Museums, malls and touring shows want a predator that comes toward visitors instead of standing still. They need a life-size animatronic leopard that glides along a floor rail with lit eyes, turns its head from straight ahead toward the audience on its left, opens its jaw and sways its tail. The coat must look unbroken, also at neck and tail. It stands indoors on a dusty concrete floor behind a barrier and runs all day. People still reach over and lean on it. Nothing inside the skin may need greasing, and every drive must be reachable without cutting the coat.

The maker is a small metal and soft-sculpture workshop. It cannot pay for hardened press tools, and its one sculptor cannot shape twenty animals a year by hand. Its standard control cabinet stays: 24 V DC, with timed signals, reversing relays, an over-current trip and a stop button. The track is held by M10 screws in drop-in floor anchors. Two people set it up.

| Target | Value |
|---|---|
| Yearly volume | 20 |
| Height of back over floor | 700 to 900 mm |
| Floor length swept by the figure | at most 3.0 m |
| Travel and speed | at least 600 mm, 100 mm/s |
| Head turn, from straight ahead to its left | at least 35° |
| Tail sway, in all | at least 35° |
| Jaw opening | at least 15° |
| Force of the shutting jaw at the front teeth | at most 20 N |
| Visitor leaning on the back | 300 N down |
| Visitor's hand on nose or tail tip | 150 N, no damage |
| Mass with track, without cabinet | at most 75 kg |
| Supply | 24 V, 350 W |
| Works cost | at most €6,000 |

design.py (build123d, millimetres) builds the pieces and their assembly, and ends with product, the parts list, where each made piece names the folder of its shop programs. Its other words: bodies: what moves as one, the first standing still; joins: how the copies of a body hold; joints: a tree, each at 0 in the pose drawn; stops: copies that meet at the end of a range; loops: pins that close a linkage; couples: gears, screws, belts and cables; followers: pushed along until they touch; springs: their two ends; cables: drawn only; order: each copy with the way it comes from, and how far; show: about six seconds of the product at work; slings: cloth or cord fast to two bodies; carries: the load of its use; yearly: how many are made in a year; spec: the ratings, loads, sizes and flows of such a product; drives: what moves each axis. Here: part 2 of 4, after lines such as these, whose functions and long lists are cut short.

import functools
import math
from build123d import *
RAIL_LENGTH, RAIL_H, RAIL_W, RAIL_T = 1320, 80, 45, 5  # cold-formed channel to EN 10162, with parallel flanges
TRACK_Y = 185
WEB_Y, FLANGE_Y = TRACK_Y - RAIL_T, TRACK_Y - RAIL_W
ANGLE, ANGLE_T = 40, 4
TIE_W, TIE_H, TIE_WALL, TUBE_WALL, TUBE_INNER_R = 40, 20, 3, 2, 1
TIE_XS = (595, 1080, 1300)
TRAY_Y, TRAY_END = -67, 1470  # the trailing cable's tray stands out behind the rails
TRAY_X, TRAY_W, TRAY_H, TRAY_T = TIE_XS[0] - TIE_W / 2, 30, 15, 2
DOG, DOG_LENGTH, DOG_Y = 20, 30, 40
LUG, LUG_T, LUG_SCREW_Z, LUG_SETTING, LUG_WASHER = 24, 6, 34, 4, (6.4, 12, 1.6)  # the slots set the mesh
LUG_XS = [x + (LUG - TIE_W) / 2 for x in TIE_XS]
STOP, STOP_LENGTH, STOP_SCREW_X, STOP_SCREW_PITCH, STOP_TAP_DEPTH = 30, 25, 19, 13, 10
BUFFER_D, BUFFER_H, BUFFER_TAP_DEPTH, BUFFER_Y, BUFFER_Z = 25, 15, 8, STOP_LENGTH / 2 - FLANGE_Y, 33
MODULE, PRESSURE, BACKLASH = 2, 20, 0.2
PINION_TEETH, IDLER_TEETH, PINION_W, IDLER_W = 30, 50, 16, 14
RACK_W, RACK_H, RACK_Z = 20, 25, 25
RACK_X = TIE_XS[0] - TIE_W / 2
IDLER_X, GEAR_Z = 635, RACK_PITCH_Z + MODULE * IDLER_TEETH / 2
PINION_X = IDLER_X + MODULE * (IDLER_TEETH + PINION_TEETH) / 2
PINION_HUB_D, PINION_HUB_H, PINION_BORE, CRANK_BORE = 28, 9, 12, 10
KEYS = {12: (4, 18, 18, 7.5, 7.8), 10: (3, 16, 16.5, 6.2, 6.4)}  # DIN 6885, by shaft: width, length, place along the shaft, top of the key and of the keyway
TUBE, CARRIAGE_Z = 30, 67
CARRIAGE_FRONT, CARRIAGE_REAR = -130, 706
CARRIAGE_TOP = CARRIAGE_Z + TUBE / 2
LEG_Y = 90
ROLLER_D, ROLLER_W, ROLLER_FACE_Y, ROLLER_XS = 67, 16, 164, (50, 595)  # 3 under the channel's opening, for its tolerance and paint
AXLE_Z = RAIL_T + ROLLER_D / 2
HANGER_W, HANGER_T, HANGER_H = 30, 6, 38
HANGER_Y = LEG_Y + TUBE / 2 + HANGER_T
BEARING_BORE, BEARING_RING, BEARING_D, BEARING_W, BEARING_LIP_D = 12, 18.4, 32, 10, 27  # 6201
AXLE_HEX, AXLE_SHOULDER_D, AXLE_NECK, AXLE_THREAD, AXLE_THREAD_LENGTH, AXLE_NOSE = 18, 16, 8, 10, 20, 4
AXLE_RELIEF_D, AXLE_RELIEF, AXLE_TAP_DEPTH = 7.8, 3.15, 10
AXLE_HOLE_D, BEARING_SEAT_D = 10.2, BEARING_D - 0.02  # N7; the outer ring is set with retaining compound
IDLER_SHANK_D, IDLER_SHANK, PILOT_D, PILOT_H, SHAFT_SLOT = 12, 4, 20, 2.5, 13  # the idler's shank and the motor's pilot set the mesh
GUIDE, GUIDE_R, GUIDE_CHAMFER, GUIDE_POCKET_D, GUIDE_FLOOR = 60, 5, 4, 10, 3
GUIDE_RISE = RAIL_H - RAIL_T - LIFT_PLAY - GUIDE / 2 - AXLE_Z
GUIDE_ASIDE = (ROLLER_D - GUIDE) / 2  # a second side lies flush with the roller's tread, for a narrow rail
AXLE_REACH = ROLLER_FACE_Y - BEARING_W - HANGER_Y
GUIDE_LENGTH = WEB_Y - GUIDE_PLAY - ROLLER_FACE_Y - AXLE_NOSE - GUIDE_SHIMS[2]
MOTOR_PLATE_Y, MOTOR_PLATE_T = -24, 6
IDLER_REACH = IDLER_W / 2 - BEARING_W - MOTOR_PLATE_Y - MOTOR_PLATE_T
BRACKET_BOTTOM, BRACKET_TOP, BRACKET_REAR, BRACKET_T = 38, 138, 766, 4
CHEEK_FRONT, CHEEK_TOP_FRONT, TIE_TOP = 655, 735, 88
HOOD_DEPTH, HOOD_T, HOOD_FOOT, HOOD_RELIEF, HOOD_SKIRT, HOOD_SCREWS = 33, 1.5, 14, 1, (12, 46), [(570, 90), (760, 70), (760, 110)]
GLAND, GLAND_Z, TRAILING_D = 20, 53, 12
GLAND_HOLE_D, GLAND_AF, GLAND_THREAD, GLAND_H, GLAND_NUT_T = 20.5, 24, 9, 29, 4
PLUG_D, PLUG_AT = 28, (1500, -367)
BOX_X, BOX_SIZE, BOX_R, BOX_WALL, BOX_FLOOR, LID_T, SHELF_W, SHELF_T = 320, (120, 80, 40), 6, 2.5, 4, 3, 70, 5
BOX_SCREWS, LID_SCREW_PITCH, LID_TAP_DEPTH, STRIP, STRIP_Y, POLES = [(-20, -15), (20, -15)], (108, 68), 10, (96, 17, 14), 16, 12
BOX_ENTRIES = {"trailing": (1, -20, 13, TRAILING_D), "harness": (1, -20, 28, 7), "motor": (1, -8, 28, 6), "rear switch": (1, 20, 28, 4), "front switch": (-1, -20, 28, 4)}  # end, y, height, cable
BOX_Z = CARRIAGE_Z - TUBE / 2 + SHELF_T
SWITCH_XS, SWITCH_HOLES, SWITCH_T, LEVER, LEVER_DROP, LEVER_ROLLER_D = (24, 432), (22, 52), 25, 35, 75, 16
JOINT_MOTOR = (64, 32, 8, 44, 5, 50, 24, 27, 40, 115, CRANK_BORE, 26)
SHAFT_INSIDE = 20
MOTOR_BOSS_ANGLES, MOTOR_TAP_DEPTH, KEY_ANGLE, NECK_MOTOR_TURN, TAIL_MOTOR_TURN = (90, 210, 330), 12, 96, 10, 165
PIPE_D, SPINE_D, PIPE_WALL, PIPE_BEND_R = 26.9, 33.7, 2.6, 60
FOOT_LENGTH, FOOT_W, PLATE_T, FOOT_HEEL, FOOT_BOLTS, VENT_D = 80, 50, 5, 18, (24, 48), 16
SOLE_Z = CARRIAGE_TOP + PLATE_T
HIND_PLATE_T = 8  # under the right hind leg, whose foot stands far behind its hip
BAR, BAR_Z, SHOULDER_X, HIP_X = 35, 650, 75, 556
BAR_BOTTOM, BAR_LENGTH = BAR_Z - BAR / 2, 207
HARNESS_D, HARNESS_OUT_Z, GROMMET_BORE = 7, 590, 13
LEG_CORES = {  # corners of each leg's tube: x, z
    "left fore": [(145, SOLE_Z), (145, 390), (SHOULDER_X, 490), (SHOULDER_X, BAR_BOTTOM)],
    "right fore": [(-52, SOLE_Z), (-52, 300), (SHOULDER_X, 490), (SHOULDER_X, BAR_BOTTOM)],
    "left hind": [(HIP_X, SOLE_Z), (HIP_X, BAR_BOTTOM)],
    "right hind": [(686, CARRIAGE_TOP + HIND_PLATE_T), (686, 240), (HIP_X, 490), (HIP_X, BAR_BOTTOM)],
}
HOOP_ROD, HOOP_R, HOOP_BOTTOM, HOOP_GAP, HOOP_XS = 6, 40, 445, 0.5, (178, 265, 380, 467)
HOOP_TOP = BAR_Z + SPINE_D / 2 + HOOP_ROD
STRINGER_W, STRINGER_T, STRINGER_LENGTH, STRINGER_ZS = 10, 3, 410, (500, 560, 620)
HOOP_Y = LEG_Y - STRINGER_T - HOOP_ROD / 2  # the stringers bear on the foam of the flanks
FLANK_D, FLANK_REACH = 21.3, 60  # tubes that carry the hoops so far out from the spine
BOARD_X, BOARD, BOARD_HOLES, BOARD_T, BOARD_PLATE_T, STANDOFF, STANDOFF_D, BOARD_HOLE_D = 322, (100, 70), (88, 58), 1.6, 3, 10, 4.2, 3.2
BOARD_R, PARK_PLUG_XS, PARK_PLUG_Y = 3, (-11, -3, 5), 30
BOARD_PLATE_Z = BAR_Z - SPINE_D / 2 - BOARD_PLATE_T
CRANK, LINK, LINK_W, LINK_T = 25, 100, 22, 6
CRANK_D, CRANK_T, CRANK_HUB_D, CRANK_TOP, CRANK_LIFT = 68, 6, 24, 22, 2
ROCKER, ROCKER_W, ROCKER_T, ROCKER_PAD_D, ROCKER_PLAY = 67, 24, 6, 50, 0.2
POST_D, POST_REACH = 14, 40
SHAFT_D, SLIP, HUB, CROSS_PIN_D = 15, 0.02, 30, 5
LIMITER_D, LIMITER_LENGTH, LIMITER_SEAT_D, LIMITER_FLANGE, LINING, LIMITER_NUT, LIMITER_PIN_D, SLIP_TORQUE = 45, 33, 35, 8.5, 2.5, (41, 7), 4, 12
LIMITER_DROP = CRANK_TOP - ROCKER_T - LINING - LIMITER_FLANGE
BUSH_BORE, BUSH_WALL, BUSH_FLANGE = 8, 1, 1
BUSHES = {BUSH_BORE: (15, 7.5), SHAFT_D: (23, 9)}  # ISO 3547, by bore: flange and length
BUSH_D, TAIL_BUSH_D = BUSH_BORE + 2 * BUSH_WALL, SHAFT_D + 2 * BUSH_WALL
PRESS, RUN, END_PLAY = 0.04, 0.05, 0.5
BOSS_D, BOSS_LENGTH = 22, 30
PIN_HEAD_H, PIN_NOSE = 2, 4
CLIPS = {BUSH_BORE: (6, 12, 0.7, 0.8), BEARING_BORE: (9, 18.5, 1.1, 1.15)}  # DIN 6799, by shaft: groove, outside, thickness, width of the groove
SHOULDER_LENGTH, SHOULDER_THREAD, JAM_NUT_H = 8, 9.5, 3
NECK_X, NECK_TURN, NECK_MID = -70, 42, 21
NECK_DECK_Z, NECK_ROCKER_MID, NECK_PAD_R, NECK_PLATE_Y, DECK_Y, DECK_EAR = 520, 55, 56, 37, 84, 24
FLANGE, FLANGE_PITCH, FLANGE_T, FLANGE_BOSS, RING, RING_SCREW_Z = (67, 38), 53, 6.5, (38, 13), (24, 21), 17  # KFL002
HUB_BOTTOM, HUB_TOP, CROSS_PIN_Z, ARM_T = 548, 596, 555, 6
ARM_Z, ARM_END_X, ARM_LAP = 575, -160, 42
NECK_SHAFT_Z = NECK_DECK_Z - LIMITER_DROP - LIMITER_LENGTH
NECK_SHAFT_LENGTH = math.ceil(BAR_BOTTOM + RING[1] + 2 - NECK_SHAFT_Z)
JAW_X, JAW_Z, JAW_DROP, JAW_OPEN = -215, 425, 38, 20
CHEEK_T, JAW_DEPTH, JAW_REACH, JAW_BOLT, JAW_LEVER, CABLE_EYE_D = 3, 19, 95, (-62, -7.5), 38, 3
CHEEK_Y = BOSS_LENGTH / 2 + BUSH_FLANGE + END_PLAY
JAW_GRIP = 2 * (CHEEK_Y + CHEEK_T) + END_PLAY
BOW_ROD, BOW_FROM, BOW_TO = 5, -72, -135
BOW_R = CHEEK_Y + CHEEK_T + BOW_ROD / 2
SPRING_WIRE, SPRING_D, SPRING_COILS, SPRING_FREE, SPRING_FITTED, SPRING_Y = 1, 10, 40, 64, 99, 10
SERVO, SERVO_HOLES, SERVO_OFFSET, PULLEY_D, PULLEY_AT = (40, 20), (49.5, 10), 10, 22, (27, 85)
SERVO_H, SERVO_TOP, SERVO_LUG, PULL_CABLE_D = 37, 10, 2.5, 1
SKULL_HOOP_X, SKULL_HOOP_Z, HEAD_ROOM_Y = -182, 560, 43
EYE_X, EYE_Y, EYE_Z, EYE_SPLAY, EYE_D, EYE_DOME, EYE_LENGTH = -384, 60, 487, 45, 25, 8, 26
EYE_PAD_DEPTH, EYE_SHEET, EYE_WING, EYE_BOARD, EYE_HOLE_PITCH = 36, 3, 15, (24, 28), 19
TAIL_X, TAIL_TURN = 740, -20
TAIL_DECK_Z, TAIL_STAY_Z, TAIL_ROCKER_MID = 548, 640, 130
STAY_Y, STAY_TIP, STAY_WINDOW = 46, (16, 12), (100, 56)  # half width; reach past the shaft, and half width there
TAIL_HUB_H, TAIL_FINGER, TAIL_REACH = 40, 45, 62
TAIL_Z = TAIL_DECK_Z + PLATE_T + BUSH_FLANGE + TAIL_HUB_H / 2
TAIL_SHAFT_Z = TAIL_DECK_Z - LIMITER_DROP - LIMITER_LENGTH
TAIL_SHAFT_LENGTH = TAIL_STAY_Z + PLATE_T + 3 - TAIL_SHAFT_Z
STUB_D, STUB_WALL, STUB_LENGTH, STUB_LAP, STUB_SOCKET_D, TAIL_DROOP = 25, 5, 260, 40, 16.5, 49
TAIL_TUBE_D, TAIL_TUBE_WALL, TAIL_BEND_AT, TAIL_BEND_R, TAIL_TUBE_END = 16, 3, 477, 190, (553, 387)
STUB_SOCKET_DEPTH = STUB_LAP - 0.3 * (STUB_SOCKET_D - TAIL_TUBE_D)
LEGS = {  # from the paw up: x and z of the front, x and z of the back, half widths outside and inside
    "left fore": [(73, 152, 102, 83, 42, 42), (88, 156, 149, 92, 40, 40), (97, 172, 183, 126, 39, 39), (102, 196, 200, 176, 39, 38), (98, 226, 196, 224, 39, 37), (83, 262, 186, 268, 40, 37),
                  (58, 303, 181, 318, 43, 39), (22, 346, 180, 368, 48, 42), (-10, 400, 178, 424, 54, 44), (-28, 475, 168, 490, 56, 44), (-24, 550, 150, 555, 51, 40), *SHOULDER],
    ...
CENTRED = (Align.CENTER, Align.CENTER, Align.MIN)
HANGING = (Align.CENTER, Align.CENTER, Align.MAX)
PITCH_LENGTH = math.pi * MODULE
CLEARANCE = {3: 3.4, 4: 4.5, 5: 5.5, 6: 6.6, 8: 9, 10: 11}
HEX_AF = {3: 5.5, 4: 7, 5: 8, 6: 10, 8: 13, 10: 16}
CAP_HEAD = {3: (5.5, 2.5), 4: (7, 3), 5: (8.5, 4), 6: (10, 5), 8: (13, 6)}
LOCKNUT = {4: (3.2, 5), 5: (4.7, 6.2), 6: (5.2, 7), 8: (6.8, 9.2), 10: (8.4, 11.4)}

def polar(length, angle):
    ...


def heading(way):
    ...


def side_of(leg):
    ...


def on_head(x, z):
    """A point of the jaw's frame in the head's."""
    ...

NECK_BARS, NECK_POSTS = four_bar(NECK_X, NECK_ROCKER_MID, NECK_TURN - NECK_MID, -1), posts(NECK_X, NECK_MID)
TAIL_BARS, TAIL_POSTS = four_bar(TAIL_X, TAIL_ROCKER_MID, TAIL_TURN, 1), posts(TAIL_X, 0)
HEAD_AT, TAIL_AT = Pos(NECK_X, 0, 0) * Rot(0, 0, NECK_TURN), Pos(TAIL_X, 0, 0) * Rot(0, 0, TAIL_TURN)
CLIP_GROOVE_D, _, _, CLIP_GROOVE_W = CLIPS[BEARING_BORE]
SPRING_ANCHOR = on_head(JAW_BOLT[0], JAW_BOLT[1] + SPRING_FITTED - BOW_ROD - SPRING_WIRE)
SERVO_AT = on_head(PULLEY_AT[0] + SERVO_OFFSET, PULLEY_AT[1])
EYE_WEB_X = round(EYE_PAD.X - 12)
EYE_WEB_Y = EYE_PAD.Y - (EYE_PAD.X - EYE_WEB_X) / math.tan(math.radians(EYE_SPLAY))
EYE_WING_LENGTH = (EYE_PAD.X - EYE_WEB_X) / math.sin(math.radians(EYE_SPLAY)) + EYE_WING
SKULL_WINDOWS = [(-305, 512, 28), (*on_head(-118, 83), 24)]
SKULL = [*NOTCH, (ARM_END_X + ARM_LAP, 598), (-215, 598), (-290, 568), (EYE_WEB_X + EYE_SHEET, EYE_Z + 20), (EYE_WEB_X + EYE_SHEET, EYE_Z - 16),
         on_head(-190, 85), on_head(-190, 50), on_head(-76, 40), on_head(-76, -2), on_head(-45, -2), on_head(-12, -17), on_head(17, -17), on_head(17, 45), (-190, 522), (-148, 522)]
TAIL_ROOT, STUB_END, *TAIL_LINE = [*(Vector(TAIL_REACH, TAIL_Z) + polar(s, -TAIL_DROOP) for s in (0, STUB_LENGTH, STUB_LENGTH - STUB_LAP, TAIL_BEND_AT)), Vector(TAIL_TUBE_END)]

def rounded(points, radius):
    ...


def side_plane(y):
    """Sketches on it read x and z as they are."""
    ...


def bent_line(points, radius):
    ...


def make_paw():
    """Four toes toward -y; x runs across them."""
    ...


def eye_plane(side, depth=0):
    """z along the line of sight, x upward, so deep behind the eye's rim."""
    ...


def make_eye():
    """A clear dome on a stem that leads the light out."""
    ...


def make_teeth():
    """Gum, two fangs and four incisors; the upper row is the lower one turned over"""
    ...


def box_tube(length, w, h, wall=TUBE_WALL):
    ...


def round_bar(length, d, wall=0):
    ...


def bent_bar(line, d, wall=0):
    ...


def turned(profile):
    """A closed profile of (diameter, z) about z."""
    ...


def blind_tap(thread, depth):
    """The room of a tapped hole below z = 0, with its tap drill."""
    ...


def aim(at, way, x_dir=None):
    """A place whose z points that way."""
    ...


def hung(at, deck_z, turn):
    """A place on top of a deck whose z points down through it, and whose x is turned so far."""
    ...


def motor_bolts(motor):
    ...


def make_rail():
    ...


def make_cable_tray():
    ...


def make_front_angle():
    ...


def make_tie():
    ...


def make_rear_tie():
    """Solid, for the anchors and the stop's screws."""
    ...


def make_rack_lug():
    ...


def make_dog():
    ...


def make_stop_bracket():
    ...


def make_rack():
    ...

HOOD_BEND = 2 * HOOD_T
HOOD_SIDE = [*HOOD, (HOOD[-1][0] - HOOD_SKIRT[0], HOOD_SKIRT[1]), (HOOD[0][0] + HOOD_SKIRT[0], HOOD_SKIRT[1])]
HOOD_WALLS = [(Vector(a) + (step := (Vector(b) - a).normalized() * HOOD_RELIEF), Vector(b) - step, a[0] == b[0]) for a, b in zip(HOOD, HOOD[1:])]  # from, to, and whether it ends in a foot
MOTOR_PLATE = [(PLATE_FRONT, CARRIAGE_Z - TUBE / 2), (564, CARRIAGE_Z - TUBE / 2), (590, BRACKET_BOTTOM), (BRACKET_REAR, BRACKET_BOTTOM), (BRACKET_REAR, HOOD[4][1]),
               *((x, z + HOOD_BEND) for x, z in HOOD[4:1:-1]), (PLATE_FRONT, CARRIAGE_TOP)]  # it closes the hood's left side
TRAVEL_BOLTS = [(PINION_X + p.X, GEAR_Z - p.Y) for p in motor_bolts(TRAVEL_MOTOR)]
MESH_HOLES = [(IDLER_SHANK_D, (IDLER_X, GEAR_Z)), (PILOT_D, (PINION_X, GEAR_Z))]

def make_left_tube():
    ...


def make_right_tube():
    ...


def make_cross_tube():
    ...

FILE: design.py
def make_hanger():
    with BuildPart() as hanger:
        with BuildSketch():
            Circle(HANGER_W / 2)
            Rectangle(HANGER_W, HANGER_H, align=(Align.CENTER, Align.MIN))
            Circle(AXLE_HOLE_D / 2, mode=Mode.SUBTRACT)
        extrude(amount=HANGER_T)
    return hanger.part


def motor_plate_blank():
    """x and y read as the carriage's x and z. The motor's shaft comes down the slot."""
    with BuildPart() as plate:
        with BuildSketch():
            Polygon(*MOTOR_PLATE, align=None)
            with Locations((PINION_X, GEAR_Z + PILOT_D / 3)):
                Rectangle(SHAFT_SLOT, GEAR_Z, align=(Align.CENTER, Align.MIN), mode=Mode.SUBTRACT)
        extrude(amount=MOTOR_PLATE_T)
    return plate.part


def make_motor_plate():
    with BuildPart() as plate:
        add(motor_plate_blank())
        for d, at in MESH_HOLES:
            with Locations(at):
                Hole(d / 2)  # H7
        with Locations(*TRAVEL_BOLTS):
            Hole(CLEARANCE[6] / 2)
        with Locations(*HOOD_SCREWS):
            Hole(4 / 2)  # M4
    return plate.part


def make_pinion_hood():
    """Over pinion, idler and both meshes, down past the rack's teeth. x and y read as the carriage's x and z; the walls fold toward the motor plate."""
    middle, out = HOOD_T / 2, HOOD_BEND - HOOD_T / 2
    with BuildPart() as hood:
        with BuildSketch():
            Polygon(*HOOD_SIDE[::-1], align=None)
        extrude(amount=HOOD_T)
        for start, end, foot in HOOD_WALLS:
            along = (end - start).normalized()
            rim = [(out, HOOD_DEPTH - middle), (HOOD_BEND + HOOD_FOOT, HOOD_DEPTH - middle)] if foot else [(out, HOOD_DEPTH)]
            with BuildSketch(Plane(start, x_dir=along.rotate(Axis.Z, 90), z_dir=along)):
                with BuildLine():
                    FilletPolyline((-HOOD_T, middle), (out, middle), *rim, radius=out)
                trace(line_width=HOOD_T)
            extrude(amount=(end - start).length, dir=along)
        with Locations(*HOOD_SCREWS):
            Hole(CLEARANCE[4] / 2)
    return hood.part


def make_box_shelf():
    with BuildPart() as shelf:
        with BuildSketch():
            Rectangle(SHELF_W, 2 * LEG_Y - TUBE)
        extrude(amount=SHELF_T)
        with Locations(*BOX_SCREWS):
            Hole(4 / 2)  # M4
    return shelf.part


def make_cheek_plate():
    with BuildPart() as plate:
        with BuildSketch():
            Polygon((CHEEK_FRONT, CARRIAGE_Z - TUBE / 2), (CARRIAGE_REAR, CARRIAGE_Z - TUBE / 2), (CHEEK_TOP_FRONT, BRACKET_BOTTOM), (BRACKET_REAR, BRACKET_BOTTOM), (BRACKET_REAR, BRACKET_TOP),
                    (CHEEK_TOP_FRONT, BRACKET_TOP), (CHEEK_FRONT, CARRIAGE_TOP), align=None)
        extrude(amount=BRACKET_T)
    return plate.part


def make_gland_plate():
    with BuildPart() as plate:
        with BuildSketch():
            with Locations((-LEG_Y - TUBE / 2 - TRAY_Y, BRACKET_BOTTOM - GLAND_Z)):
                Rectangle(LEG_Y + TUBE / 2 + MOTOR_PLATE_Y, TIE_TOP - BRACKET_BOTTOM, align=Align.MIN)
            Circle(GLAND_HOLE_D / 2, mode=Mode.SUBTRACT)
        extrude(amount=BRACKET_T)
    return plate.part


def axle_root(shank):
    """From the thread's end to the plate, with a plain shank of that length."""
    plain = [(IDLER_SHANK_D - RUN, -shank), (IDLER_SHANK_D - RUN, 0)] if shank else []
    return [(AXLE_THREAD - 2, -AXLE_THREAD_LENGTH), (AXLE_THREAD, 1 - AXLE_THREAD_LENGTH), (AXLE_THREAD, -shank - AXLE_RELIEF), (AXLE_RELIEF_D, -shank - AXLE_RELIEF), (AXLE_RELIEF_D, -shank), *plain]


def axle_profile(reach):
    """From the plate, at z = 0, to the nose."""
    seat, groove = reach + BEARING_W, reach + BEARING_W + CLIP_GROOVE_W
    return [(2 * AXLE_HEX, 0), (2 * AXLE_HEX, reach - AXLE_NECK), (AXLE_SHOULDER_D, reach - AXLE_NECK), (AXLE_SHOULDER_D, reach), (BEARING_BORE, reach), (BEARING_BORE, seat), (CLIP_GROOVE_D, seat),
            (CLIP_GROOVE_D, groove), (BEARING_BORE, groove), (BEARING_BORE, seat + AXLE_NOSE - 0.5), (BEARING_BORE - 1, seat + AXLE_NOSE)]


def axle(reach, shank=0):
    with BuildPart() as body:
        add(turned([(0, -AXLE_THREAD_LENGTH), *axle_root(shank), *axle_profile(reach), (0, reach + BEARING_W + AXLE_NOSE)]))  # the seat takes a 6201, the groove a DIN 6799 clip
        with BuildSketch():
            RegularPolygon(AXLE_HEX / 2, 6, major_radius=False)
        extrude(amount=2 * reach + AXLE_THREAD_LENGTH, both=True, mode=Mode.INTERSECT)
    return body.part


def make_roller_axle():
    with BuildPart() as body:
        add(axle(AXLE_REACH))
        with Locations((0, 0, AXLE_REACH + BEARING_W + AXLE_NOSE)):
            add(blind_tap(5, AXLE_TAP_DEPTH), mode=Mode.SUBTRACT)
    return body.part


def make_idler_axle():
    return axle(IDLER_REACH, IDLER_SHANK)


def bearing_bore(width):
    """The seat of a 6201 under the face at z = width, and the lip behind it."""
    return [(BEARING_SEAT_D + 1, width), (BEARING_SEAT_D, width - 0.5), (BEARING_SEAT_D, width - BEARING_W), (BEARING_LIP_D, width - BEARING_W), (BEARING_LIP_D, 0)]


def make_roller():
    return turned([(ROLLER_D - 2, 0), (ROLLER_D, 1), (ROLLER_D, ROLLER_W - 1), (ROLLER_D - 2, ROLLER_W), *bearing_bore(ROLLER_W)])


def make_guide():
    """A shoe; x points up. Its face runs on the rail's web, and its flat top under the flange keeps the carriage down and the shoe from turning. The chamfer clears the rail's corner.
    Where the painted rail is too narrow for that, the shoe is fitted with y up."""
    with BuildPart() as guide:
        with BuildSketch():
            with Locations((GUIDE_RISE, GUIDE_ASIDE)):
                RectangleRounded(GUIDE, GUIDE, GUIDE_R)
        extrude(amount=GUIDE_LENGTH)
        chamfer(guide.edges().group_by(Axis.Z)[-1], GUIDE_CHAMFER)
        with Locations((0, 0, GUIDE_LENGTH)):
            CounterBoreHole(CLEARANCE[5] / 2, GUIDE_POCKET_D / 2, GUIDE_LENGTH - GUIDE_FLOOR)
    return guide.part


def gear_outline(teeth):
    """Involute teeth; one points along +x."""
    pitch, pressure = MODULE * teeth / 2, math.radians(PRESSURE)
    base, root, tip = pitch * math.cos(pressure), pitch - 1.25 * MODULE, pitch + MODULE
    half = (PITCH_LENGTH - BACKLASH) / 4 / pitch + math.tan(pressure) - pressure
    radii = [max(base, root) + (tip - max(base, root)) * (k / 4) ** 1.5 for k in range(5)]
    flank = [(r, math.degrees(half - math.tan(a := math.acos(min(base / r, 1))) + a)) for r in radii]
    with BuildLine() as tooth:
        for side in (-1, 1):
            Spline(*(polar(r, side * a) for r, a in flank))
            if root < base:
                Line(polar(root, side * flank[0][1]), polar(base, side * flank[0][1]))
        CenterArc((0, 0), tip, -flank[-1][1], 2 * flank[-1][1])
        CenterArc((0, 0), root, flank[0][1], 360 / teeth - 2 * flank[0][1])
    return Face(Wire([edge.rotate(Axis.Z, k * 360 / teeth) for k in range(teeth) for edge in tooth.edges()]))


def make_idler():
    with BuildPart() as gear:
        extrude(gear_outline(IDLER_TEETH), IDLER_W, dir=(0, 0, 1))
        add(turned([(0, IDLER_W), *bearing_bore(IDLER_W), (0, 0)]), mode=Mode.SUBTRACT)
    return gear.part


def keyed_bore(d):
    width, *_, reach = KEYS[d]
    with BuildSketch() as bore:
        Circle(d / 2)
        Rectangle(reach, width, align=(Align.MIN, Align.CENTER))  # keyway to DIN 6885
    return bore.sketch


def make_pinion():
    with BuildPart() as gear:
        extrude(Pos(0, 0, PINION_HUB_H) * gear_outline(PINION_TEETH), PINION_W, dir=(0, 0, 1))
        Cylinder(PINION_HUB_D / 2, PINION_HUB_H, align=CENTRED)
        with BuildSketch():
            add(keyed_bore(PINION_BORE))
        extrude(amount=PINION_HUB_H + PINION_W, mode=Mode.SUBTRACT)
        with Locations(aim((0, 0, PINION_HUB_H / 2), (1, 0, 0))):
            Cylinder(5 / 2, PINION_HUB_D, align=CENTRED, mode=Mode.SUBTRACT)  # M5
    return gear.part


# Skeleton

SPINE_LENGTH = HIP_X - SHOULDER_X - BAR
HOOP_Z = (HOOP_TOP - HOOP_BOTTOM - HOOP_ROD) / 2
FLANK_AT = (Vector(HOOP_Y - HOOP_R, HOOP_TOP - HOOP_ROD / 2 - HOOP_R)
            + polar(HOOP_R - (HOOP_ROD + FLANK_D) / 2, math.degrees(math.acos((FLANK_REACH - HOOP_Y + HOOP_R) / HOOP_R))))  # y and z; it touches the hoops' bends from inside
HOOP = [(HOOP_Y, HOOP_GAP / 2), (HOOP_Y, HOOP_Z), (-HOOP_Y, HOOP_Z), (-HOOP_Y, -HOOP_Z), (HOOP_Y, -HOOP_Z), (HOOP_Y, -HOOP_GAP / 2)]
FLANGE_BOLTS = [(NECK_X, side * FLANGE_PITCH / 2) for side in (-1, 1)]
NECK_POST_H, TAIL_POST_H = BAR_BOTTOM - NECK_DECK_Z - 2 * PLATE_T, TAIL_STAY_Z - TAIL_DECK_Z - PLATE_T
TAIL_NOSE = [(round(TAIL_POSTS[0].X + POST_D), -STAY_Y), (TAIL_X + STAY_TIP[0], -STAY_TIP[1])]
LINKAGES = [(NECK_DECK_Z, Vector(NECK_X, 0), *NECK_BARS), (TAIL_DECK_Z, Vector(TAIL_X, 0), *TAIL_BARS)]
JOINT_MOTORS = [hung(centre, z, turn) for (z, _, centre, _, _), turn in zip(LINKAGES, (NECK_MOTOR_TURN, TAIL_MOTOR_TURN))]


def sole_plate(thickness):
    with BuildPart() as plate:
        with BuildSketch():
            with Locations((FOOT_HEEL, 0)):
                RectangleRounded(FOOT_LENGTH, FOOT_W, 8, align=(Align.MAX, Align.CENTER))
        extrude(amount=thickness)
        Hole(VENT_D / 2)
        with Locations(*((-x, 0) for x in FOOT_BOLTS)):
            Hole(CLEARANCE[8] / 2)
    return plate.part


def make_foot_plate():
    return sole_plate(PLATE_T)


def make_right_hind_foot_plate():
    return sole_plate(HIND_PLATE_T)


def leg_tube(leg):
    """Its foot is the origin, and y points up the leg."""
    foot = Vector(LEG_CORES[leg][0])
    return bent_bar(bent_line([Vector(p) - foot for p in LEG_CORES[leg]], PIPE_BEND_R), PIPE_D, PIPE_WALL)


def make_left_fore_tube():
    return leg_tube("left fore")


def make_right_fore_tube():
    return leg_tube("right fore")


def make_right_hind_tube():
    return leg_tube("right hind")


def make_left_hind_tube():
    with BuildPart() as tube:
        add(leg_tube("left hind"))
        with Locations((0, HARNESS_OUT_Z - SOLE_Z)):
            Cylinder(VENT_D / 2, PIPE_D, align=HANGING, mode=Mode.SUBTRACT)
    return tube.part


def make_cross_bar():
    with BuildPart() as bar:
        add(box_tube(BAR_LENGTH, BAR, BAR))
        for x, way in ((BAR / 2, 1), (BAR_LENGTH - BAR / 2, -1)):
            split(bisect_by=Plane((x, 0, 0), z_dir=(way, 0, -1)))
    return bar.part


def make_spine():
    return round_bar(SPINE_LENGTH, SPINE_D, PIPE_WALL)


def make_flank_tube():
    return round_bar(SPINE_LENGTH, FLANK_D, PIPE_WALL)


def make_hoop():
    """Open by a hair in the middle of one side; y points up."""
    return bent_bar(bent_line(HOOP, HOOP_R), HOOP_ROD)


def make_stringer():
    with BuildPart() as strip:
        Box(STRINGER_LENGTH, STRINGER_T, STRINGER_W)
    return strip.part


def make_board_plate():
    with BuildPart() as plate:
        with BuildSketch():
            RectangleRounded(*BOARD, 4)
        extrude(amount=BOARD_PLATE_T)
        with GridLocations(*BOARD_HOLES, 2, 2):
            Hole(STANDOFF_D / 2)
    return plate.part


def both_sides(half):
    return [*half, *((x, -y) for x, y in half[::-1])]


def deck(half, leg_x, motor):
    """A plate that is welded between two leg tubes, with a gearmotor on it."""
    with BuildPart() as plate:
        with BuildSketch():
            add(rounded(both_sides(half), 6))
            with Locations((leg_x, -LEG_Y), (leg_x, LEG_Y)):
                Circle(PIPE_D / 2 + 0.1, mode=Mode.SUBTRACT)
        extrude(amount=PLATE_T)
        for d, places in ((CRANK_BORE + 4, [Vector()]), (CLEARANCE[5], motor_bolts(JOINT_MOTOR))):
            with Locations(*(tuple((motor * Pos(p)).position)[:2] for p in places)):
                Hole(d / 2)
    return plate.part


def with_neck_pad(blank):
    """The round end that carries a bearing of the neck and the two posts."""
    with BuildPart() as plate:
        add(blank)
        with Locations((NECK_X, 0)):
            Cylinder(NECK_PAD_R, PLATE_T, align=CENTRED)
            Hole(SHAFT_D / 2 + 1)
        with Locations(*FLANGE_BOLTS):
            Hole(CLEARANCE[6] / 2)  # for a KFL002
    return plate.part


def make_neck_deck():
    half = [(NECK_X, -NECK_PLATE_Y), (SHOULDER_X - 3 * DECK_EAR, -NECK_PLATE_Y), (SHOULDER_X - DECK_EAR, -DECK_Y), (SHOULDER_X + DECK_EAR, -DECK_Y)]
    return with_neck_pad(deck(half, SHOULDER_X, JOINT_MOTORS[0]))


def make_neck_plate():
    with BuildPart() as plate:
        with BuildSketch():
            add(rounded(both_sides([(NECK_X, -NECK_PLATE_Y), (SHOULDER_X + BAR / 2 - TUBE_INNER_R - TUBE_WALL, -NECK_PLATE_Y)]), 6))
        extrude(amount=PLATE_T)
    return with_neck_pad(plate.part)


def make_tail_deck():
    with BuildPart() as plate:
        add(deck([(HIP_X - DECK_EAR, -DECK_Y), (HIP_X + DECK_EAR, -DECK_Y), (HIP_X + 3 * DECK_EAR, -STAY_Y - 6), *TAIL_NOSE], HIP_X, JOINT_MOTORS[1]))
        with Locations((TAIL_X, 0)):
            Hole(TAIL_BUSH_D / 2)
    return plate.part


def make_tail_stay():
    """From the back of the hip bar to the top of the tail's shaft."""
    root = HIP_X + BAR / 2
    with BuildPart() as plate:
        with BuildSketch() as sketch:
            Polygon(*both_sides([(root, -STAY_Y), *TAIL_NOSE]), align=None)
            fillet([corner for corner in sketch.vertices() if corner.X > root + 1], 6)
            with Locations((root + 20, 0)):
                RectangleRounded(*STAY_WINDOW, 15, align=(Align.MIN, Align.CENTER), mode=Mode.SUBTRACT)
        extrude(amount=PLATE_T)
        with Locations((TAIL_X, 0)):
            Hole(TAIL_BUSH_D / 2)
    return plate.part


def make_neck_post():
    return round_bar(NECK_POST_H, POST_D)


def make_tail_post():
    return round_bar(TAIL_POST_H, POST_D)


# Pivots, cranks and links

CRANK_HEIGHT = CRANK_TOP - CRANK_LIFT
CRANK_SCREW_Z = (CRANK_HEIGHT - CRANK_T) / 2
LIMITER_PIN_Z = LIMITER_LENGTH - LIMITER_FLANGE / 2


def make_jaw_boss():
    return turned([(BOSS_D - 1, 0), (BOSS_D, 0.5), (BOSS_D, BOSS_LENGTH - 0.5), (BOSS_D - 1, BOSS_LENGTH), (BUSH_D + 1, BOSS_LENGTH), (BUSH_D, BOSS_LENGTH - 0.5), (BUSH_D, 0.5), (BUSH_D + 1, 0)])


def pin_profile(bore, grip):
    """z = 0 is the underside of the head; the groove takes a DIN 6799 clip."""
    (groove, _, _, width), d, head, tip = CLIPS[bore], bore - RUN, bore + 4, -grip - PIN_NOSE
    return [(0, PIN_HEAD_H), (head - 1, PIN_HEAD_H), (head, PIN_HEAD_H - 0.5), (head, 0), (d, 0), (d, -grip), (groove, -grip), (groove, -grip - width), (d, -grip - width), (d, tip + 0.5), (d - 1, tip), (0, tip)]


def make_jaw_pin():
    return turned(pin_profile(BUSH_BORE, JAW_GRIP))


def make_crank():
    with BuildPart() as crank:
        add(turned([(CRANK_BORE + 1, 0), (CRANK_HUB_D - 1, 0), (CRANK_HUB_D, 0.5), (CRANK_HUB_D, CRANK_HEIGHT - CRANK_T), (CRANK_D - 1, CRANK_HEIGHT - CRANK_T), (CRANK_D, CRANK_HEIGHT - CRANK_T + 0.5),
                    (CRANK_D, CRANK_HEIGHT - 0.5), (CRANK_D - 1, CRANK_HEIGHT), (CRANK_BORE, CRANK_HEIGHT), (CRANK_BORE, 0.5)]))
        with BuildSketch():
            add(keyed_bore(CRANK_BORE))
        extrude(amount=CRANK_HEIGHT, mode=Mode.SUBTRACT)
        with Locations((CRANK, 0)):
            Hole(6 / 2)  # M6, for the crank pin
        with Locations(aim((0, 0, CRANK_SCREW_Z), (1, 0, 0))):
            Cylinder(5 / 2, CRANK_HUB_D, align=CENTRED, mode=Mode.SUBTRACT)  # M5, onto the key
    return crank.part


def make_link():
    with BuildPart() as link:
        with BuildSketch():
            with Locations((LINK / 2, 0)):
                SlotCenterToCenter(LINK, LINK_W)
        extrude(amount=LINK_T)
        with Locations((0, 0), (LINK, 0)):
            Hole(BUSH_D / 2)
    return link.part


def make_rocker():
    """It is gripped between the linings of a torque limiter."""
    with BuildPart() as arm:
        with BuildSketch():
            Circle(ROCKER_PAD_D / 2)
            SlotCenterPoint((ROCKER / 2, 0), (ROCKER, 0), ROCKER_W)
        extrude(amount=ROCKER_T)
        Hole((LIMITER_SEAT_D + ROCKER_PLAY) / 2)
        with Locations((ROCKER, 0)):
            Hole(6 / 2)  # M6, for the link's pin
    return arm.part


def make_tail_hub():
    """Its front plays between the posts; the stub is welded to its back."""
    with BuildPart() as hub:
        with Locations((-TAIL_FINGER, 0)):
            Box(TAIL_FINGER + TAIL_REACH, HUB, TAIL_HUB_H, align=(Align.MIN, Align.CENTER, Align.CENTER))
        with Locations((0, 0, TAIL_HUB_H / 2)):
            CounterSinkHole(SHAFT_D / 2, SHAFT_D / 2 + 0.5, counter_sink_angle=90)
        with Locations(aim((0, 0, 0), (0, 1, 0))):
            Hole(CROSS_PIN_D / 2)
    return hub.part


def make_tail_stub():
    """Along x, bevelled to lie on the back of the hub; the tail's tube seats on the cone of the socket, and is welded at its mouth."""
    with BuildPart() as stub:
        with Locations(aim((-STUB_D, 0, 0), (1, 0, 0))):
            add(round_bar(STUB_LENGTH + STUB_D, STUB_D, STUB_WALL))
        with Locations(aim((STUB_LENGTH, 0, 0), (1, 0, 0))):
            add(turned([(0, 0), (STUB_SOCKET_D, 0), (STUB_SOCKET_D, -STUB_SOCKET_DEPTH), (0, -STUB_SOCKET_DEPTH - 0.3 * STUB_SOCKET_D)]), mode=Mode.SUBTRACT)
        split(bisect_by=Plane((0, 0, 0), z_dir=Vector(1, 0, 0).rotate(Axis.Y, -TAIL_DROOP)))
    return stub.part


def make_tail_tube():
    return bent_bar(bent_line(TAIL_LINE, TAIL_BEND_R), TAIL_TUBE_D, TAIL_TUBE_WALL)


def upright_shaft(length, hub_pin_z):
    """The torque limiter is pinned to its foot."""
    with BuildPart() as shaft:
        Cylinder((SHAFT_D - SLIP) / 2, length, align=CENTRED)
        chamfer(shaft.edges().filter_by(GeomType.CIRCLE), 1)
        for d, z in ((CROSS_PIN_D, hub_pin_z), (LIMITER_PIN_D, LIMITER_PIN_Z)):
            with Locations(aim((0, 0, z), (0, 1, 0))):
                Hole(d / 2)
    return shaft.part


def make_neck_shaft():
    return upright_shaft(NECK_SHAFT_LENGTH, CROSS_PIN_Z - NECK_SHAFT_Z)  # for two KFL002


def make_tail_shaft():
    return upright_shaft(TAIL_SHAFT_LENGTH, TAIL_Z - TAIL_SHAFT_Z)


def make_neck_arm():
    return box_tube(-ARM_END_X - HUB / 2, TUBE, TUBE)


def make_neck_hub():
    with BuildPart() as hub:
        Box(HUB, HUB, HUB_TOP - HUB_BOTTOM, align=CENTRED)
        with Locations((0, 0, HUB_TOP - HUB_BOTTOM)):
            CounterSinkHole(SHAFT_D / 2, SHAFT_D / 2 + 0.5, counter_sink_angle=90)
        with Locations(aim((0, 0, CROSS_PIN_Z - HUB_BOTTOM), (0, 1, 0))):
            Hole(CROSS_PIN_D / 2)
    return hub.part


# Skull and jaw

SERVO_SCREWS = [(PULLEY_AT[0] + SERVO_OFFSET + i * SERVO_HOLES[0] / 2, PULLEY_AT[1] + j * SERVO_HOLES[1] / 2) for i in (-1, 1) for j in (-1, 1)]
SKULL_HOOP_R, SKULL_HOOP_ARC = HEAD_ROOM_Y - BOW_ROD / 2, 359
EYE_BRACKET_H = EYE_BOARD[1] + 4


def make_skull_plate():
    """x and y read as the head's x and z. Its notch is welded over the end of the neck's arm."""
    with BuildPart() as plate:
        with BuildSketch():
            Polygon(*SKULL, align=None)
            with Locations(SERVO_AT):
                Rectangle(SERVO[0] + 0.5, SERVO[1] + 0.5, rotation=JAW_DROP, mode=Mode.SUBTRACT)
        extrude(amount=ARM_T)
        for x, z, r in [*SKULL_WINDOWS, (JAW_X, JAW_Z, BOSS_D / 2 + 0.1), (*SPRING_ANCHOR, 5 / 2), *((*on_head(*p), 3 / 2) for p in SERVO_SCREWS)]:
            with Locations((x, z)):
                Hole(r)
    return plate.part


def make_skull_hoop():
    with BuildLine() as line:
        CenterArc((0, 0), SKULL_HOOP_R, 0, SKULL_HOOP_ARC)
    return bent_bar(line.wires()[0], BOW_ROD)


def make_eye_bracket():
    """The origin is the middle of its front; the wings fall back along the face."""
    way, inward = polar(1, 90 - EYE_SPLAY), polar(EYE_SHEET, -EYE_SPLAY)
    tip = Vector(0, EYE_WEB_Y) + way * EYE_WING_LENGTH
    half = [Vector(0, EYE_WEB_Y), tip, tip + inward, Vector(EYE_SHEET, EYE_WEB_Y - EYE_SHEET * math.tan(math.radians(EYE_SPLAY / 2)))]
    with BuildPart() as bracket:
        with BuildSketch() as section:
            Polygon(*(Vector(p.X, -p.Y) for p in half), *half[::-1], align=None)
            for x, radius in ((0, 2 * EYE_SHEET), (EYE_SHEET, EYE_SHEET)):
                fillet([v for v in section.vertices() if abs(v.X - x) < 1e-6], radius)
        extrude(amount=EYE_BRACKET_H / 2, both=True)
        for side in (-1, 1):
            with Locations(Pos(-EYE_WEB_X, 0, -EYE_Z) * eye_plane(side, EYE_PAD_DEPTH).location), GridLocations(EYE_HOLE_PITCH, 0, 2, 1):
                Hole(3 / 2, EYE_SHEET)  # M3
    return bracket.part


def make_jaw_cheek():
    """The hinge is the origin; the cable pulls the lever behind it."""
    with BuildPart() as cheek:
        with BuildSketch():
            Circle(BOSS_D / 2)
            add(rounded([(0, 0), (-JAW_REACH, 0), (-JAW_REACH, -JAW_DEPTH), (0, -JAW_DEPTH), (JAW_LEVER + 6, -5), (JAW_LEVER + 6, 5), (0, BOSS_D / 2 - 1)], 2))
        extrude(amount=CHEEK_T)
        for d, at in ((BUSH_BORE, (0, 0)), (BOW_ROD, JAW_BOLT), (CABLE_EYE_D, (JAW_LEVER, 0))):
            with Locations(at):
                Hole(d / 2)
    return cheek.part


def make_jaw_bow():
    with BuildLine() as line:
        Line((BOW_FROM, BOW_R), (BOW_TO, BOW_R))
        CenterArc((BOW_TO, 0), BOW_R, 90, 180)
        Line((BOW_TO, -BOW_R), (BOW_FROM, -BOW_R))
    return bent_bar(line.wires()[0], BOW_ROD)


def make_jaw_bar():
    return round_bar(2 * (CHEEK_Y + CHEEK_T), BOW_ROD)


def make_jaw_spring():
    hook = (SPRING_D - SPRING_WIRE) / 2
    with BuildPart() as spring:
        add(round_bar(SPRING_FITTED, SPRING_D, SPRING_WIRE))
        with Locations(*(aim((0, 0, z), (0, 1, 0)) for z in (hook, SPRING_FITTED - hook))):
            Hole(hook - SPRING_WIRE / 2)
    return spring.part


def make_body_board():
    with BuildPart() as board:
        with BuildSketch():
            RectangleRounded(*BOARD, BOARD_R)
        extrude(amount=BOARD_T)
        with GridLocations(*BOARD_HOLES, 2, 2):
            Hole(BOARD_HOLE_D / 2)
    return board.part


def make_eye_board():
    with BuildPart() as board:
        with BuildSketch():
            RectangleRounded(EYE_BOARD[1], EYE_BOARD[0], BOARD_R)
        extrude(amount=BOARD_T)
        with GridLocations(EYE_HOLE_PITCH, 0, 2, 1):
            Hole(BOARD_HOLE_D / 2)
    return board.part

# Bought pieces


def hexagon(across, height):
    with BuildPart() as body:
        with BuildSketch():
            RegularPolygon(across / 2, 6, major_radius=False)
        extrude(amount=height)
    return body.part


def make_cap_screw(d, length):
    head, key = CAP_HEAD[d]
    with BuildPart() as screw:
        add(turned([(0, -length), (d, -length), (d, 0), (head, 0), (head, d - 0.4), (head - 0.8, d), (0, d)]))
        with Locations((0, 0, 0.4 * d)):
            add(hexagon(key, d), mode=Mode.SUBTRACT)
    return screw.part


def make_pan_screw(length):
    return turned([(0, -length), (3, -length), (3, 0), (5.6, 0), (5.6, 1.1), (3.2, 2.4), (0, 2.4)])


def make_button_screw(length):
    with BuildPart() as screw:
        add(turned([(0, -length), (6, -length), (6, 0), (10.5, 0), (10.5, 0.5), (9.5, 1.3), (5, 3.3), (0, 3.3)]))
        with Locations((0, 0, 1.2)):
            add(hexagon(4, 3), mode=Mode.SUBTRACT)
    return screw.part


def make_thin_nut(d, across, height):
    with BuildPart() as nut:
        add(hexagon(across, height))
        Hole(d / 2)
    return nut.part


def make_grommet():
    """z = 0 is the underside of its rim."""
    return turned([(GROMMET_BORE, 1.5), (VENT_D + 4, 1.5), (VENT_D + 4, 0), (VENT_D, 0), (VENT_D, -PLATE_T - TUBE_WALL), (GROMMET_BORE, -PLATE_T - TUBE_WALL)])


def make_tube_plug():
    """z = 0 lies on the tube's end."""
    with BuildPart() as plug:
        for side, radius, height in ((TUBE, TUBE_INNER_R + TUBE_WALL, 3), (TUBE - 2 * TUBE_WALL, TUBE_INNER_R, -10)):
            with BuildSketch():
                RectangleRounded(side, side, radius)
            extrude(amount=height)
    return plug.part


def make_set_screw(d, length):
    with BuildPart() as screw:
        add(turned([(0, -length), (0.76 * d, -length), (d, 0.12 * d - length), (d, 0), (0, 0)]))
        with Locations((0, 0, -0.39 * length)):
            add(hexagon(d / 2, d), mode=Mode.SUBTRACT)
    return screw.part


def make_shoulder_screw():
    """ISO 7379; z = 0 is the shoulder's foot."""
    with BuildPart() as screw:
        add(turned([(0, -SHOULDER_THREAD), (6, -SHOULDER_THREAD), (6, 0), (BUSH_BORE - RUN, 0), (BUSH_BORE - RUN, SHOULDER_LENGTH), (13, SHOULDER_LENGTH), (13, SHOULDER_LENGTH + 5.5), (0, SHOULDER_LENGTH + 5.5)]))
        with Locations((0, 0, SHOULDER_LENGTH + 2.2)):
            add(hexagon(4, 4), mode=Mode.SUBTRACT)
    return screw.part


def make_locknut(d):
    with BuildPart() as nut:
        add(hexagon(HEX_AF[d], LOCKNUT[d][0]))
        Cylinder(0.47 * HEX_AF[d], LOCKNUT[d][1], align=CENTRED)
        Hole(d / 2)
    return nut.part


def make_ring(bore, outside, height):
    return round_bar(height, outside, (outside - bore) / 2)


def make_e_clip(shaft):
    groove, outside, thickness, _ = CLIPS[shaft]
    with BuildPart() as clip:
        add(make_ring(groove, outside, thickness))
        Box(outside, 0.8 * groove, thickness, align=(Align.MIN, Align.CENTER, Align.MIN), mode=Mode.SUBTRACT)
    return clip.part


def make_spring_pin(d, length):
    with BuildPart() as pin:
        add(make_ring(0.6 * d, d + PRESS, length))
        Box(0.5, d, length, align=(Align.CENTER, Align.MIN, Align.MIN), mode=Mode.SUBTRACT)
    return pin.part


def make_bush(bore):
    """As pressed in; z = 0 is the underside of the flange."""
    (flange, length), seat, way = BUSHES[bore], bore + 2 * BUSH_WALL, bore + 0.03
    end = length - BUSH_FLANGE
    return turned([(flange, -BUSH_FLANGE), (flange, 0), (seat, 0), (seat, end - 0.6), (seat - 0.5, end), (way, end), (way, 0.3 - BUSH_FLANGE), (way + 0.6, -BUSH_FLANGE)])


def make_limiter_hub():
    """Flange, first lining and threaded barrel; z = 0 is the back of the flange."""
    face = LIMITER_FLANGE + LINING
    with BuildPart() as hub:
        add(turned([(SHAFT_D + 1, 0), (LIMITER_D, 0), (LIMITER_D, face), (LIMITER_SEAT_D, face), (LIMITER_SEAT_D, LIMITER_LENGTH), (SHAFT_D, LIMITER_LENGTH), (SHAFT_D, 0.5)]))
        with Locations(aim((0, 0, LIMITER_FLANGE / 2), (0, 1, 0))):
            Hole(LIMITER_PIN_D / 2)
    return hub.part


def make_limiter_nut():
    """The setting nut, with second lining, thrust plate and disc spring; z = 0 bears on the rocker."""
    stack = LIMITER_LENGTH - LIMITER_FLANGE - LINING - ROCKER_T - LIMITER_NUT[1]
    with BuildPart() as nut:
        Cylinder(LIMITER_D / 2, stack, align=CENTRED)
        with Locations((0, 0, stack)):
            add(hexagon(*LIMITER_NUT))
        Hole(LIMITER_SEAT_D / 2)
    return nut.part


def make_key(shaft):
    width, length, z, top, _ = KEYS[shaft]
    with BuildPart() as key:
        with BuildSketch(Plane.YZ.offset(top - width)):
            with Locations((0, z)):
                SlotOverall(length, width, rotation=90)
        extrude(amount=width)
    return key.part


def make_buffer():
    return turned([(0, BUFFER_TAP_DEPTH), (6, BUFFER_TAP_DEPTH), (6, 0), (BUFFER_D, 0), (BUFFER_D, BUFFER_H - 0.5), (BUFFER_D - 1, BUFFER_H), (0, BUFFER_H)])


def make_gland():
    with BuildPart() as gland:
        add(turned([(0, -GLAND_THREAD), (GLAND, -GLAND_THREAD), (GLAND, 0), (19, 0), (19, 7), (26, 7), (26, GLAND_H - 6), (19, GLAND_H), (0, GLAND_H)]))
        add(hexagon(GLAND_AF, 4))
        Hole(TRAILING_D / 2)
    return gland.part


def make_plug():
    return turned([(0, 0), (TRAILING_D + 4, 0), (22, 16), (22, 32), (PLUG_D, 32), (PLUG_D, 50), (24, 50), (24, 58), (21, 58), (21, 50), (0, 50)])


def make_gearmotor(motor, pilot=0):
    """z = 0 is the mounting face; the can lies along +x."""
    wheel, depth, boss, _, thread, can, offset, sink, start, end, shaft, _ = motor
    with BuildPart() as case:
        with Locations((0, 0, -boss)):
            Cylinder(wheel / 2, depth, align=HANGING)
        fillet(case.edges().filter_by(GeomType.CIRCLE), 5)
        with Locations(*motor_bolts(motor), (0, 0)):
            Cylinder(1.3 * thread, boss + 2, align=HANGING)
        with Locations(aim((0, offset, -sink), (1, 0, 0))):
            add(turned([(0, -0.4 * wheel), (0.3 * can, -0.4 * wheel), (0.3 * can, start - 18), (can - 6, start), (can + 3, start), (can + 3, start + 4), (can, start + 4), (can, end - 10),
                        (can - 8, end - 5), (0.35 * can, end - 4), (0.2 * can, end + 4), (0, end + 4)]))
        if pilot:
            add(turned([(0, -boss - 2), (pilot, -boss - 2), (pilot, PILOT_H - 0.5), (pilot - 1, PILOT_H), (0, PILOT_H)]))
        with Locations(*motor_bolts(motor)):
            Hole(thread / 2, MOTOR_TAP_DEPTH)
        Hole(shaft / 2, SHAFT_INSIDE)
    return case.part


def make_motor_shaft(motor):
    d, length = motor[10:]
    with BuildPart() as shaft:
        with Locations((0, 0, length)):
            Cylinder(d / 2, length + SHAFT_INSIDE, align=HANGING)
        add(make_key(d), mode=Mode.SUBTRACT)
    return shaft.part


def make_flange_housing():
    with BuildPart() as housing:
        with BuildSketch():
            with BuildLine():
                CenterArc((0, 0), FLANGE[1] / 2, 0, 360)
                for side in (-1, 1):
                    CenterArc((0, side * FLANGE_PITCH / 2), (FLANGE[0] - FLANGE_PITCH) / 2, 0, 360)
            make_hull()
        extrude(amount=FLANGE_T)
        Cylinder(FLANGE_BOSS[0] / 2 - 2, FLANGE_BOSS[1], align=CENTRED)
        Hole(RING[0] / 2)
        with GridLocations(0, FLANGE_PITCH, 1, 2):
            Hole(7 / 2)
    return housing.part


def make_flange_ring():
    with BuildPart() as ring:
        with Locations((0, 0, 2)):
            add(make_ring(SHAFT_D, RING[0], RING[1] - 2))
        with Locations(aim((0, 0, RING_SCREW_Z), (-1, 0, 0))):
            Cylinder(4 / 2, RING[0], align=CENTRED, mode=Mode.SUBTRACT)
    return ring.part


def make_switch_body():
    """z = 0 lies on the tube; the lever turns about z."""
    with BuildPart() as switch:
        with Locations((12, 0)):
            Box(SWITCH_HOLES[1] + 22, TUBE - 2, SWITCH_T, align=(Align.MAX, Align.CENTER, Align.MIN))
        chamfer(switch.edges().filter_by(Axis.Z), 2)
        with Locations(*((-x, 0) for x in SWITCH_HOLES)):
            Hole(CLEARANCE[4] / 2)
        with Locations((0, 0, SWITCH_T)):
            Hole(3, 12)
    return switch.part


def make_switch_lever():
    with BuildPart() as lever:
        with Locations((0, 0, SWITCH_T - 12)):
            Cylinder(3, 14, align=CENTRED)
        with BuildSketch(Plane.XY.offset(SWITCH_T + 2)):
            with Locations(polar(LEVER / 2, LEVER_DROP)):
                SlotCenterToCenter(LEVER, 12, rotation=LEVER_DROP)
        extrude(amount=4)
        with Locations(polar(LEVER, LEVER_DROP) + (0, 0, SWITCH_T + 6)):
            Cylinder(LEVER_ROLLER_D / 2, 8, align=CENTRED)
    return lever.part


def make_junction_box():
    """Without its lid; z = 0 is its underside."""
    height = BOX_SIZE[2] - LID_T
    with BuildPart() as box:
        with BuildSketch():
            RectangleRounded(*BOX_SIZE[:2], BOX_R)
        extrude(amount=height)
        with BuildSketch(Plane.XY.offset(BOX_FLOOR)):
            RectangleRounded(BOX_SIZE[0] - 2 * BOX_WALL, BOX_SIZE[1] - 2 * BOX_WALL, BOX_R - BOX_WALL)
            with GridLocations(*LID_SCREW_PITCH, 2, 2):
                Circle(BOX_R - 0.5, mode=Mode.SUBTRACT)
        extrude(amount=height, mode=Mode.SUBTRACT)
        with Locations((0, STRIP_Y, BOX_FLOOR)):
            Box(*STRIP, align=CENTRED)
        with Locations((0, STRIP_Y, BOX_FLOOR + STRIP[2])), GridLocations(STRIP[0] / POLES, STRIP[1] / 2, POLES, 2):
            Hole(2, 4)
        with Locations((0, 0, height)), GridLocations(*LID_SCREW_PITCH, 2, 2):
            Hole(3 / 2, LID_TAP_DEPTH)
        with Locations(*BOX_SCREWS):
            Hole(CLEARANCE[4] / 2)
        for end, y, z, d in BOX_ENTRIES.values():
            with Locations(aim((end * BOX_SIZE[0] / 2, y, z), (end, 0, 0))):
                Hole(d / 2, BOX_WALL)
    return box.part


def make_box_lid():
    with BuildPart() as lid:
        with BuildSketch():
            RectangleRounded(*BOX_SIZE[:2], BOX_R)
        extrude(amount=LID_T)
        with GridLocations(*LID_SCREW_PITCH, 2, 2):
            Hole(CLEARANCE[3] / 2)
    return lid.part


def make_servo():
    """The output is z; z = 0 is the underside of the lugs."""
    with BuildPart() as servo:
        with Locations((SERVO_OFFSET, 0, SERVO_TOP)):
            Box(*SERVO, SERVO_H, align=HANGING)
        with Locations((SERVO_OFFSET, 0)):
            Box(SERVO_HOLES[0] + 6, SERVO[1] - 2, SERVO_LUG, align=CENTRED)
            with GridLocations(*SERVO_HOLES, 2, 2):
                Hole(CLEARANCE[3] / 2)
        with Locations((0, 0, SERVO_TOP)):
            Hole(3, 6)
    return servo.part


def make_servo_drum():
    middle, core = CHEEK_Y + (CHEEK_T - ARM_T) / 2, PULLEY_D - PULL_CABLE_D
    return turned([(0, SERVO_TOP - 6), (6, SERVO_TOP - 6), (6, middle - 3), (core + 3, middle - 3), (core + 3, middle - 1.5), (core, middle - 1.5), (core, middle + 1.5), (core + 3, middle + 1.5),
                   (core + 3, middle + 3), (0, middle + 3)])


# Places

SIDES = (-1, 1)
UP, DOWN, FORE, AFT, LEFT, RIGHT = (0, 0, 1), (0, 0, -1), (-1, 0, 0), (1, 0, 0), (0, -1, 0), (0, 1, 0)
JAW_AT = HEAD_AT * Pos(JAW_X, 0, JAW_Z) * Rot(0, -JAW_DROP, 0)
STOP_AT = Pos(RAIL_LENGTH - STOP, 0, TIE_H) * side_plane(BUFFER_Y).location
AXLES = [aim((x, side * HANGER_Y, AXLE_Z), (0, side, 0), (0, 0, 1)) for x in ROLLER_XS for side in SIDES]
IDLER_AXLE = aim((IDLER_X, MOTOR_PLATE_Y + MOTOR_PLATE_T, GEAR_Z), RIGHT, DOWN)
TRAVEL_MOTOR_AT = aim((PINION_X, MOTOR_PLATE_Y, GEAR_Z), RIGHT, AFT)
TRAVEL_SHAFT_AT = TRAVEL_MOTOR_AT * Rot(0, 0, -KEY_ANGLE)
PINION_AT = TRAVEL_SHAFT_AT * Pos(0, 0, -MOTOR_PLATE_Y - PINION_W / 2 - PINION_HUB_H)
SWITCHES = [aim((x, side * (LEG_Y - TUBE / 2), CARRIAGE_Z), (0, -side, 0), (-side, 0, 0)) for x, side in zip(SWITCH_XS, SIDES)]
FEET = [Pos(LEG_CORES[leg][0][0], side_of(leg) * LEG_Y, CARRIAGE_TOP) for leg in LEGS]
JOINT_SHAFTS = [hung(centre, z, heading(crank - centre)) for z, _, centre, crank, _ in LINKAGES]
CRANKS = [place * Pos(0, 0, PLATE_T + CRANK_LIFT) for place in JOINT_SHAFTS]
LINKS = [hung(crank, z, heading(pin - crank)) * Pos(0, 0, PLATE_T + CRANK_TOP + BUSH_FLANGE) for z, _, _, crank, pin in LINKAGES]
ROCKERS = [hung(axis, z, heading(pin - axis)) * Pos(0, 0, PLATE_T + CRANK_TOP - ROCKER_T) for z, axis, _, _, pin in LINKAGES]
LIMITERS = [hung(axis, z, turn) * Pos(0, 0, PLATE_T + LIMITER_DROP) for (z, axis, *_), turn in zip(LINKAGES, (NECK_TURN, TAIL_TURN))]
FLANGES = [Pos(NECK_X, 0, z) for z in (NECK_DECK_Z + PLATE_T, BAR_BOTTOM)]
FLANGE_SCREWS = [aim((x, y, z), out) for z, out in ((NECK_DECK_Z, DOWN), (BAR_BOTTOM + FLANGE_T, UP)) for x, y in FLANGE_BOLTS]
BOX_AT = Pos(BOX_X, 0, BOX_Z)
LID_SCREWS = [(i * LID_SCREW_PITCH[0] / 2, j * LID_SCREW_PITCH[1] / 2) for i in SIDES for j in SIDES]
BUFFERS = [aim((x, BUFFER_Y, BUFFER_Z), along) for x, along in ((ANGLE_T, AFT), (RAIL_LENGTH - STOP, FORE))]
LUG_SCREWS = [aim((x, RACK_W / 2 + LUG_T, LUG_SCREW_Z), RIGHT) for x in LUG_XS]
TAIL_HUB_AT, STUB_AT = TAIL_AT * Pos(0, 0, TAIL_Z), TAIL_AT * Pos(TAIL_ROOT.X, 0, TAIL_ROOT.Y) * Rot(0, TAIL_DROOP, 0)
JAW_BOSS_AT, JAW_PIN_AT = JAW_AT * aim((0, -BOSS_LENGTH / 2, 0), RIGHT, AFT), JAW_AT * aim((0, -CHEEK_Y - CHEEK_T, 0), LEFT, AFT)
SERVO_PLACE = JAW_AT * aim((PULLEY_AT[0], ARM_T / 2, PULLEY_AT[1]), RIGHT, AFT)
EYE_PADS = [HEAD_AT * eye_plane(side, EYE_PAD_DEPTH).location * Rot(0, 0, 90 + 90 * side) for side in SIDES]
BOARD_AT = aim((BOARD_X, 0, BOARD_PLATE_Z + BOARD_PLATE_T - STANDOFF), DOWN, AFT)
BOARD_SCREWS = [BOARD_AT * Pos(i * BOARD_HOLES[0] / 2, j * BOARD_HOLES[1] / 2) for i in SIDES for j in SIDES]
FLIP = Rot(180, 0, 0)


def upright(y):
    """A flat piece whose x and y read as x and z, and whose thickness runs from y toward -y."""
    return side_plane(y).location


def leg_place(leg):
    x, z = LEG_CORES[leg][0]
    return Pos(x, 0, z) * upright(side_of(leg) * LEG_Y)


if __name__ == "__main__":
    rail, tie, cross_tube, hanger = make_rail(), make_tie(), make_cross_tube(), make_hanger()
    roller_axle, roller, guide, foot_plate, cross_bar, hoop, stringer = make_roller_axle(), make_roller(), make_guide(), make_foot_plate(), make_cross_bar(), make_hoop(), make_stringer()
    inner_ring, outer_ring = make_ring(BEARING_BORE, BEARING_RING, BEARING_W), make_ring(BEARING_RING, BEARING_D, BEARING_W)
    bush, crank, link, rocker, cheek = make_bush(BUSH_BORE), make_crank(), make_link(), make_rocker(), make_jaw_cheek()
    paw, eye, teeth, eye_board = make_paw(), make_eye(), make_teeth(), make_eye_board()
    seats = [*(place * Pos(0, 0, AXLE_REACH) for place in AXLES), IDLER_AXLE * Pos(0, 0, IDLER_REACH)]
    assembly = Compound(children=[
        *[Pos(0, side * TRACK_Y, RAIL_H / 2) * Rot(90 * side, 0, 0) * rail for side in SIDES],  # Rail
        upright(0) * make_front_angle(),  # Front angle-1
        *[Pos(x, -FLANGE_Y, TIE_H / 2) * Rot(0, 0, 90) * tie for x in TIE_XS[:2]],  # Tie
        Pos(TIE_XS[2], -FLANGE_Y, TIE_H / 2) * Rot(0, 0, 90) * make_rear_tie(),  # Rear tie-1
        Pos(TRAY_X, TRAY_Y, TIE_H) * make_cable_tray(),  # Cable tray-1
        *[Pos(x + DOG / 2, side * DOG_Y, TIE_H + DOG / 2) * Rot(90, 0, 0) * make_dog() for x, side in zip((ANGLE_T, TIE_XS[1]), SIDES)],  # Dog
        *[Pos(x, 0, TIE_H) * upright(RACK_W / 2 + LUG_T) * make_rack_lug() for x in LUG_XS],  # Rack lug
        Pos(RACK_X, 0, RACK_Z) * make_rack(),  # Rack-1
        *[place * make_ring(*LUG_WASHER) for place in LUG_SCREWS],  # Rack washer
        *[place * Pos(0, 0, LUG_WASHER[2]) * make_cap_screw(6, 16) for place in LUG_SCREWS],  # Rack screw
        STOP_AT * make_stop_bracket(),  # Stop bracket-1
        *[STOP_AT * aim((STOP_SCREW_X, ANGLE_T, side * STOP_SCREW_PITCH / 2), RIGHT) * make_cap_screw(5, 10) for side in SIDES],  # Stop screw
        *[place * make_buffer() for place in BUFFERS],  # Buffer
        *[place * Pos(0, 0, -ANGLE_T) * FLIP * make_button_screw(10) for place in BUFFERS],  # Buffer screw
        Pos(0, -LEG_Y, CARRIAGE_Z) * make_left_tube(),  # Left tube-1
        Pos(0, LEG_Y, CARRIAGE_Z) * make_right_tube(),  # Right tube-1
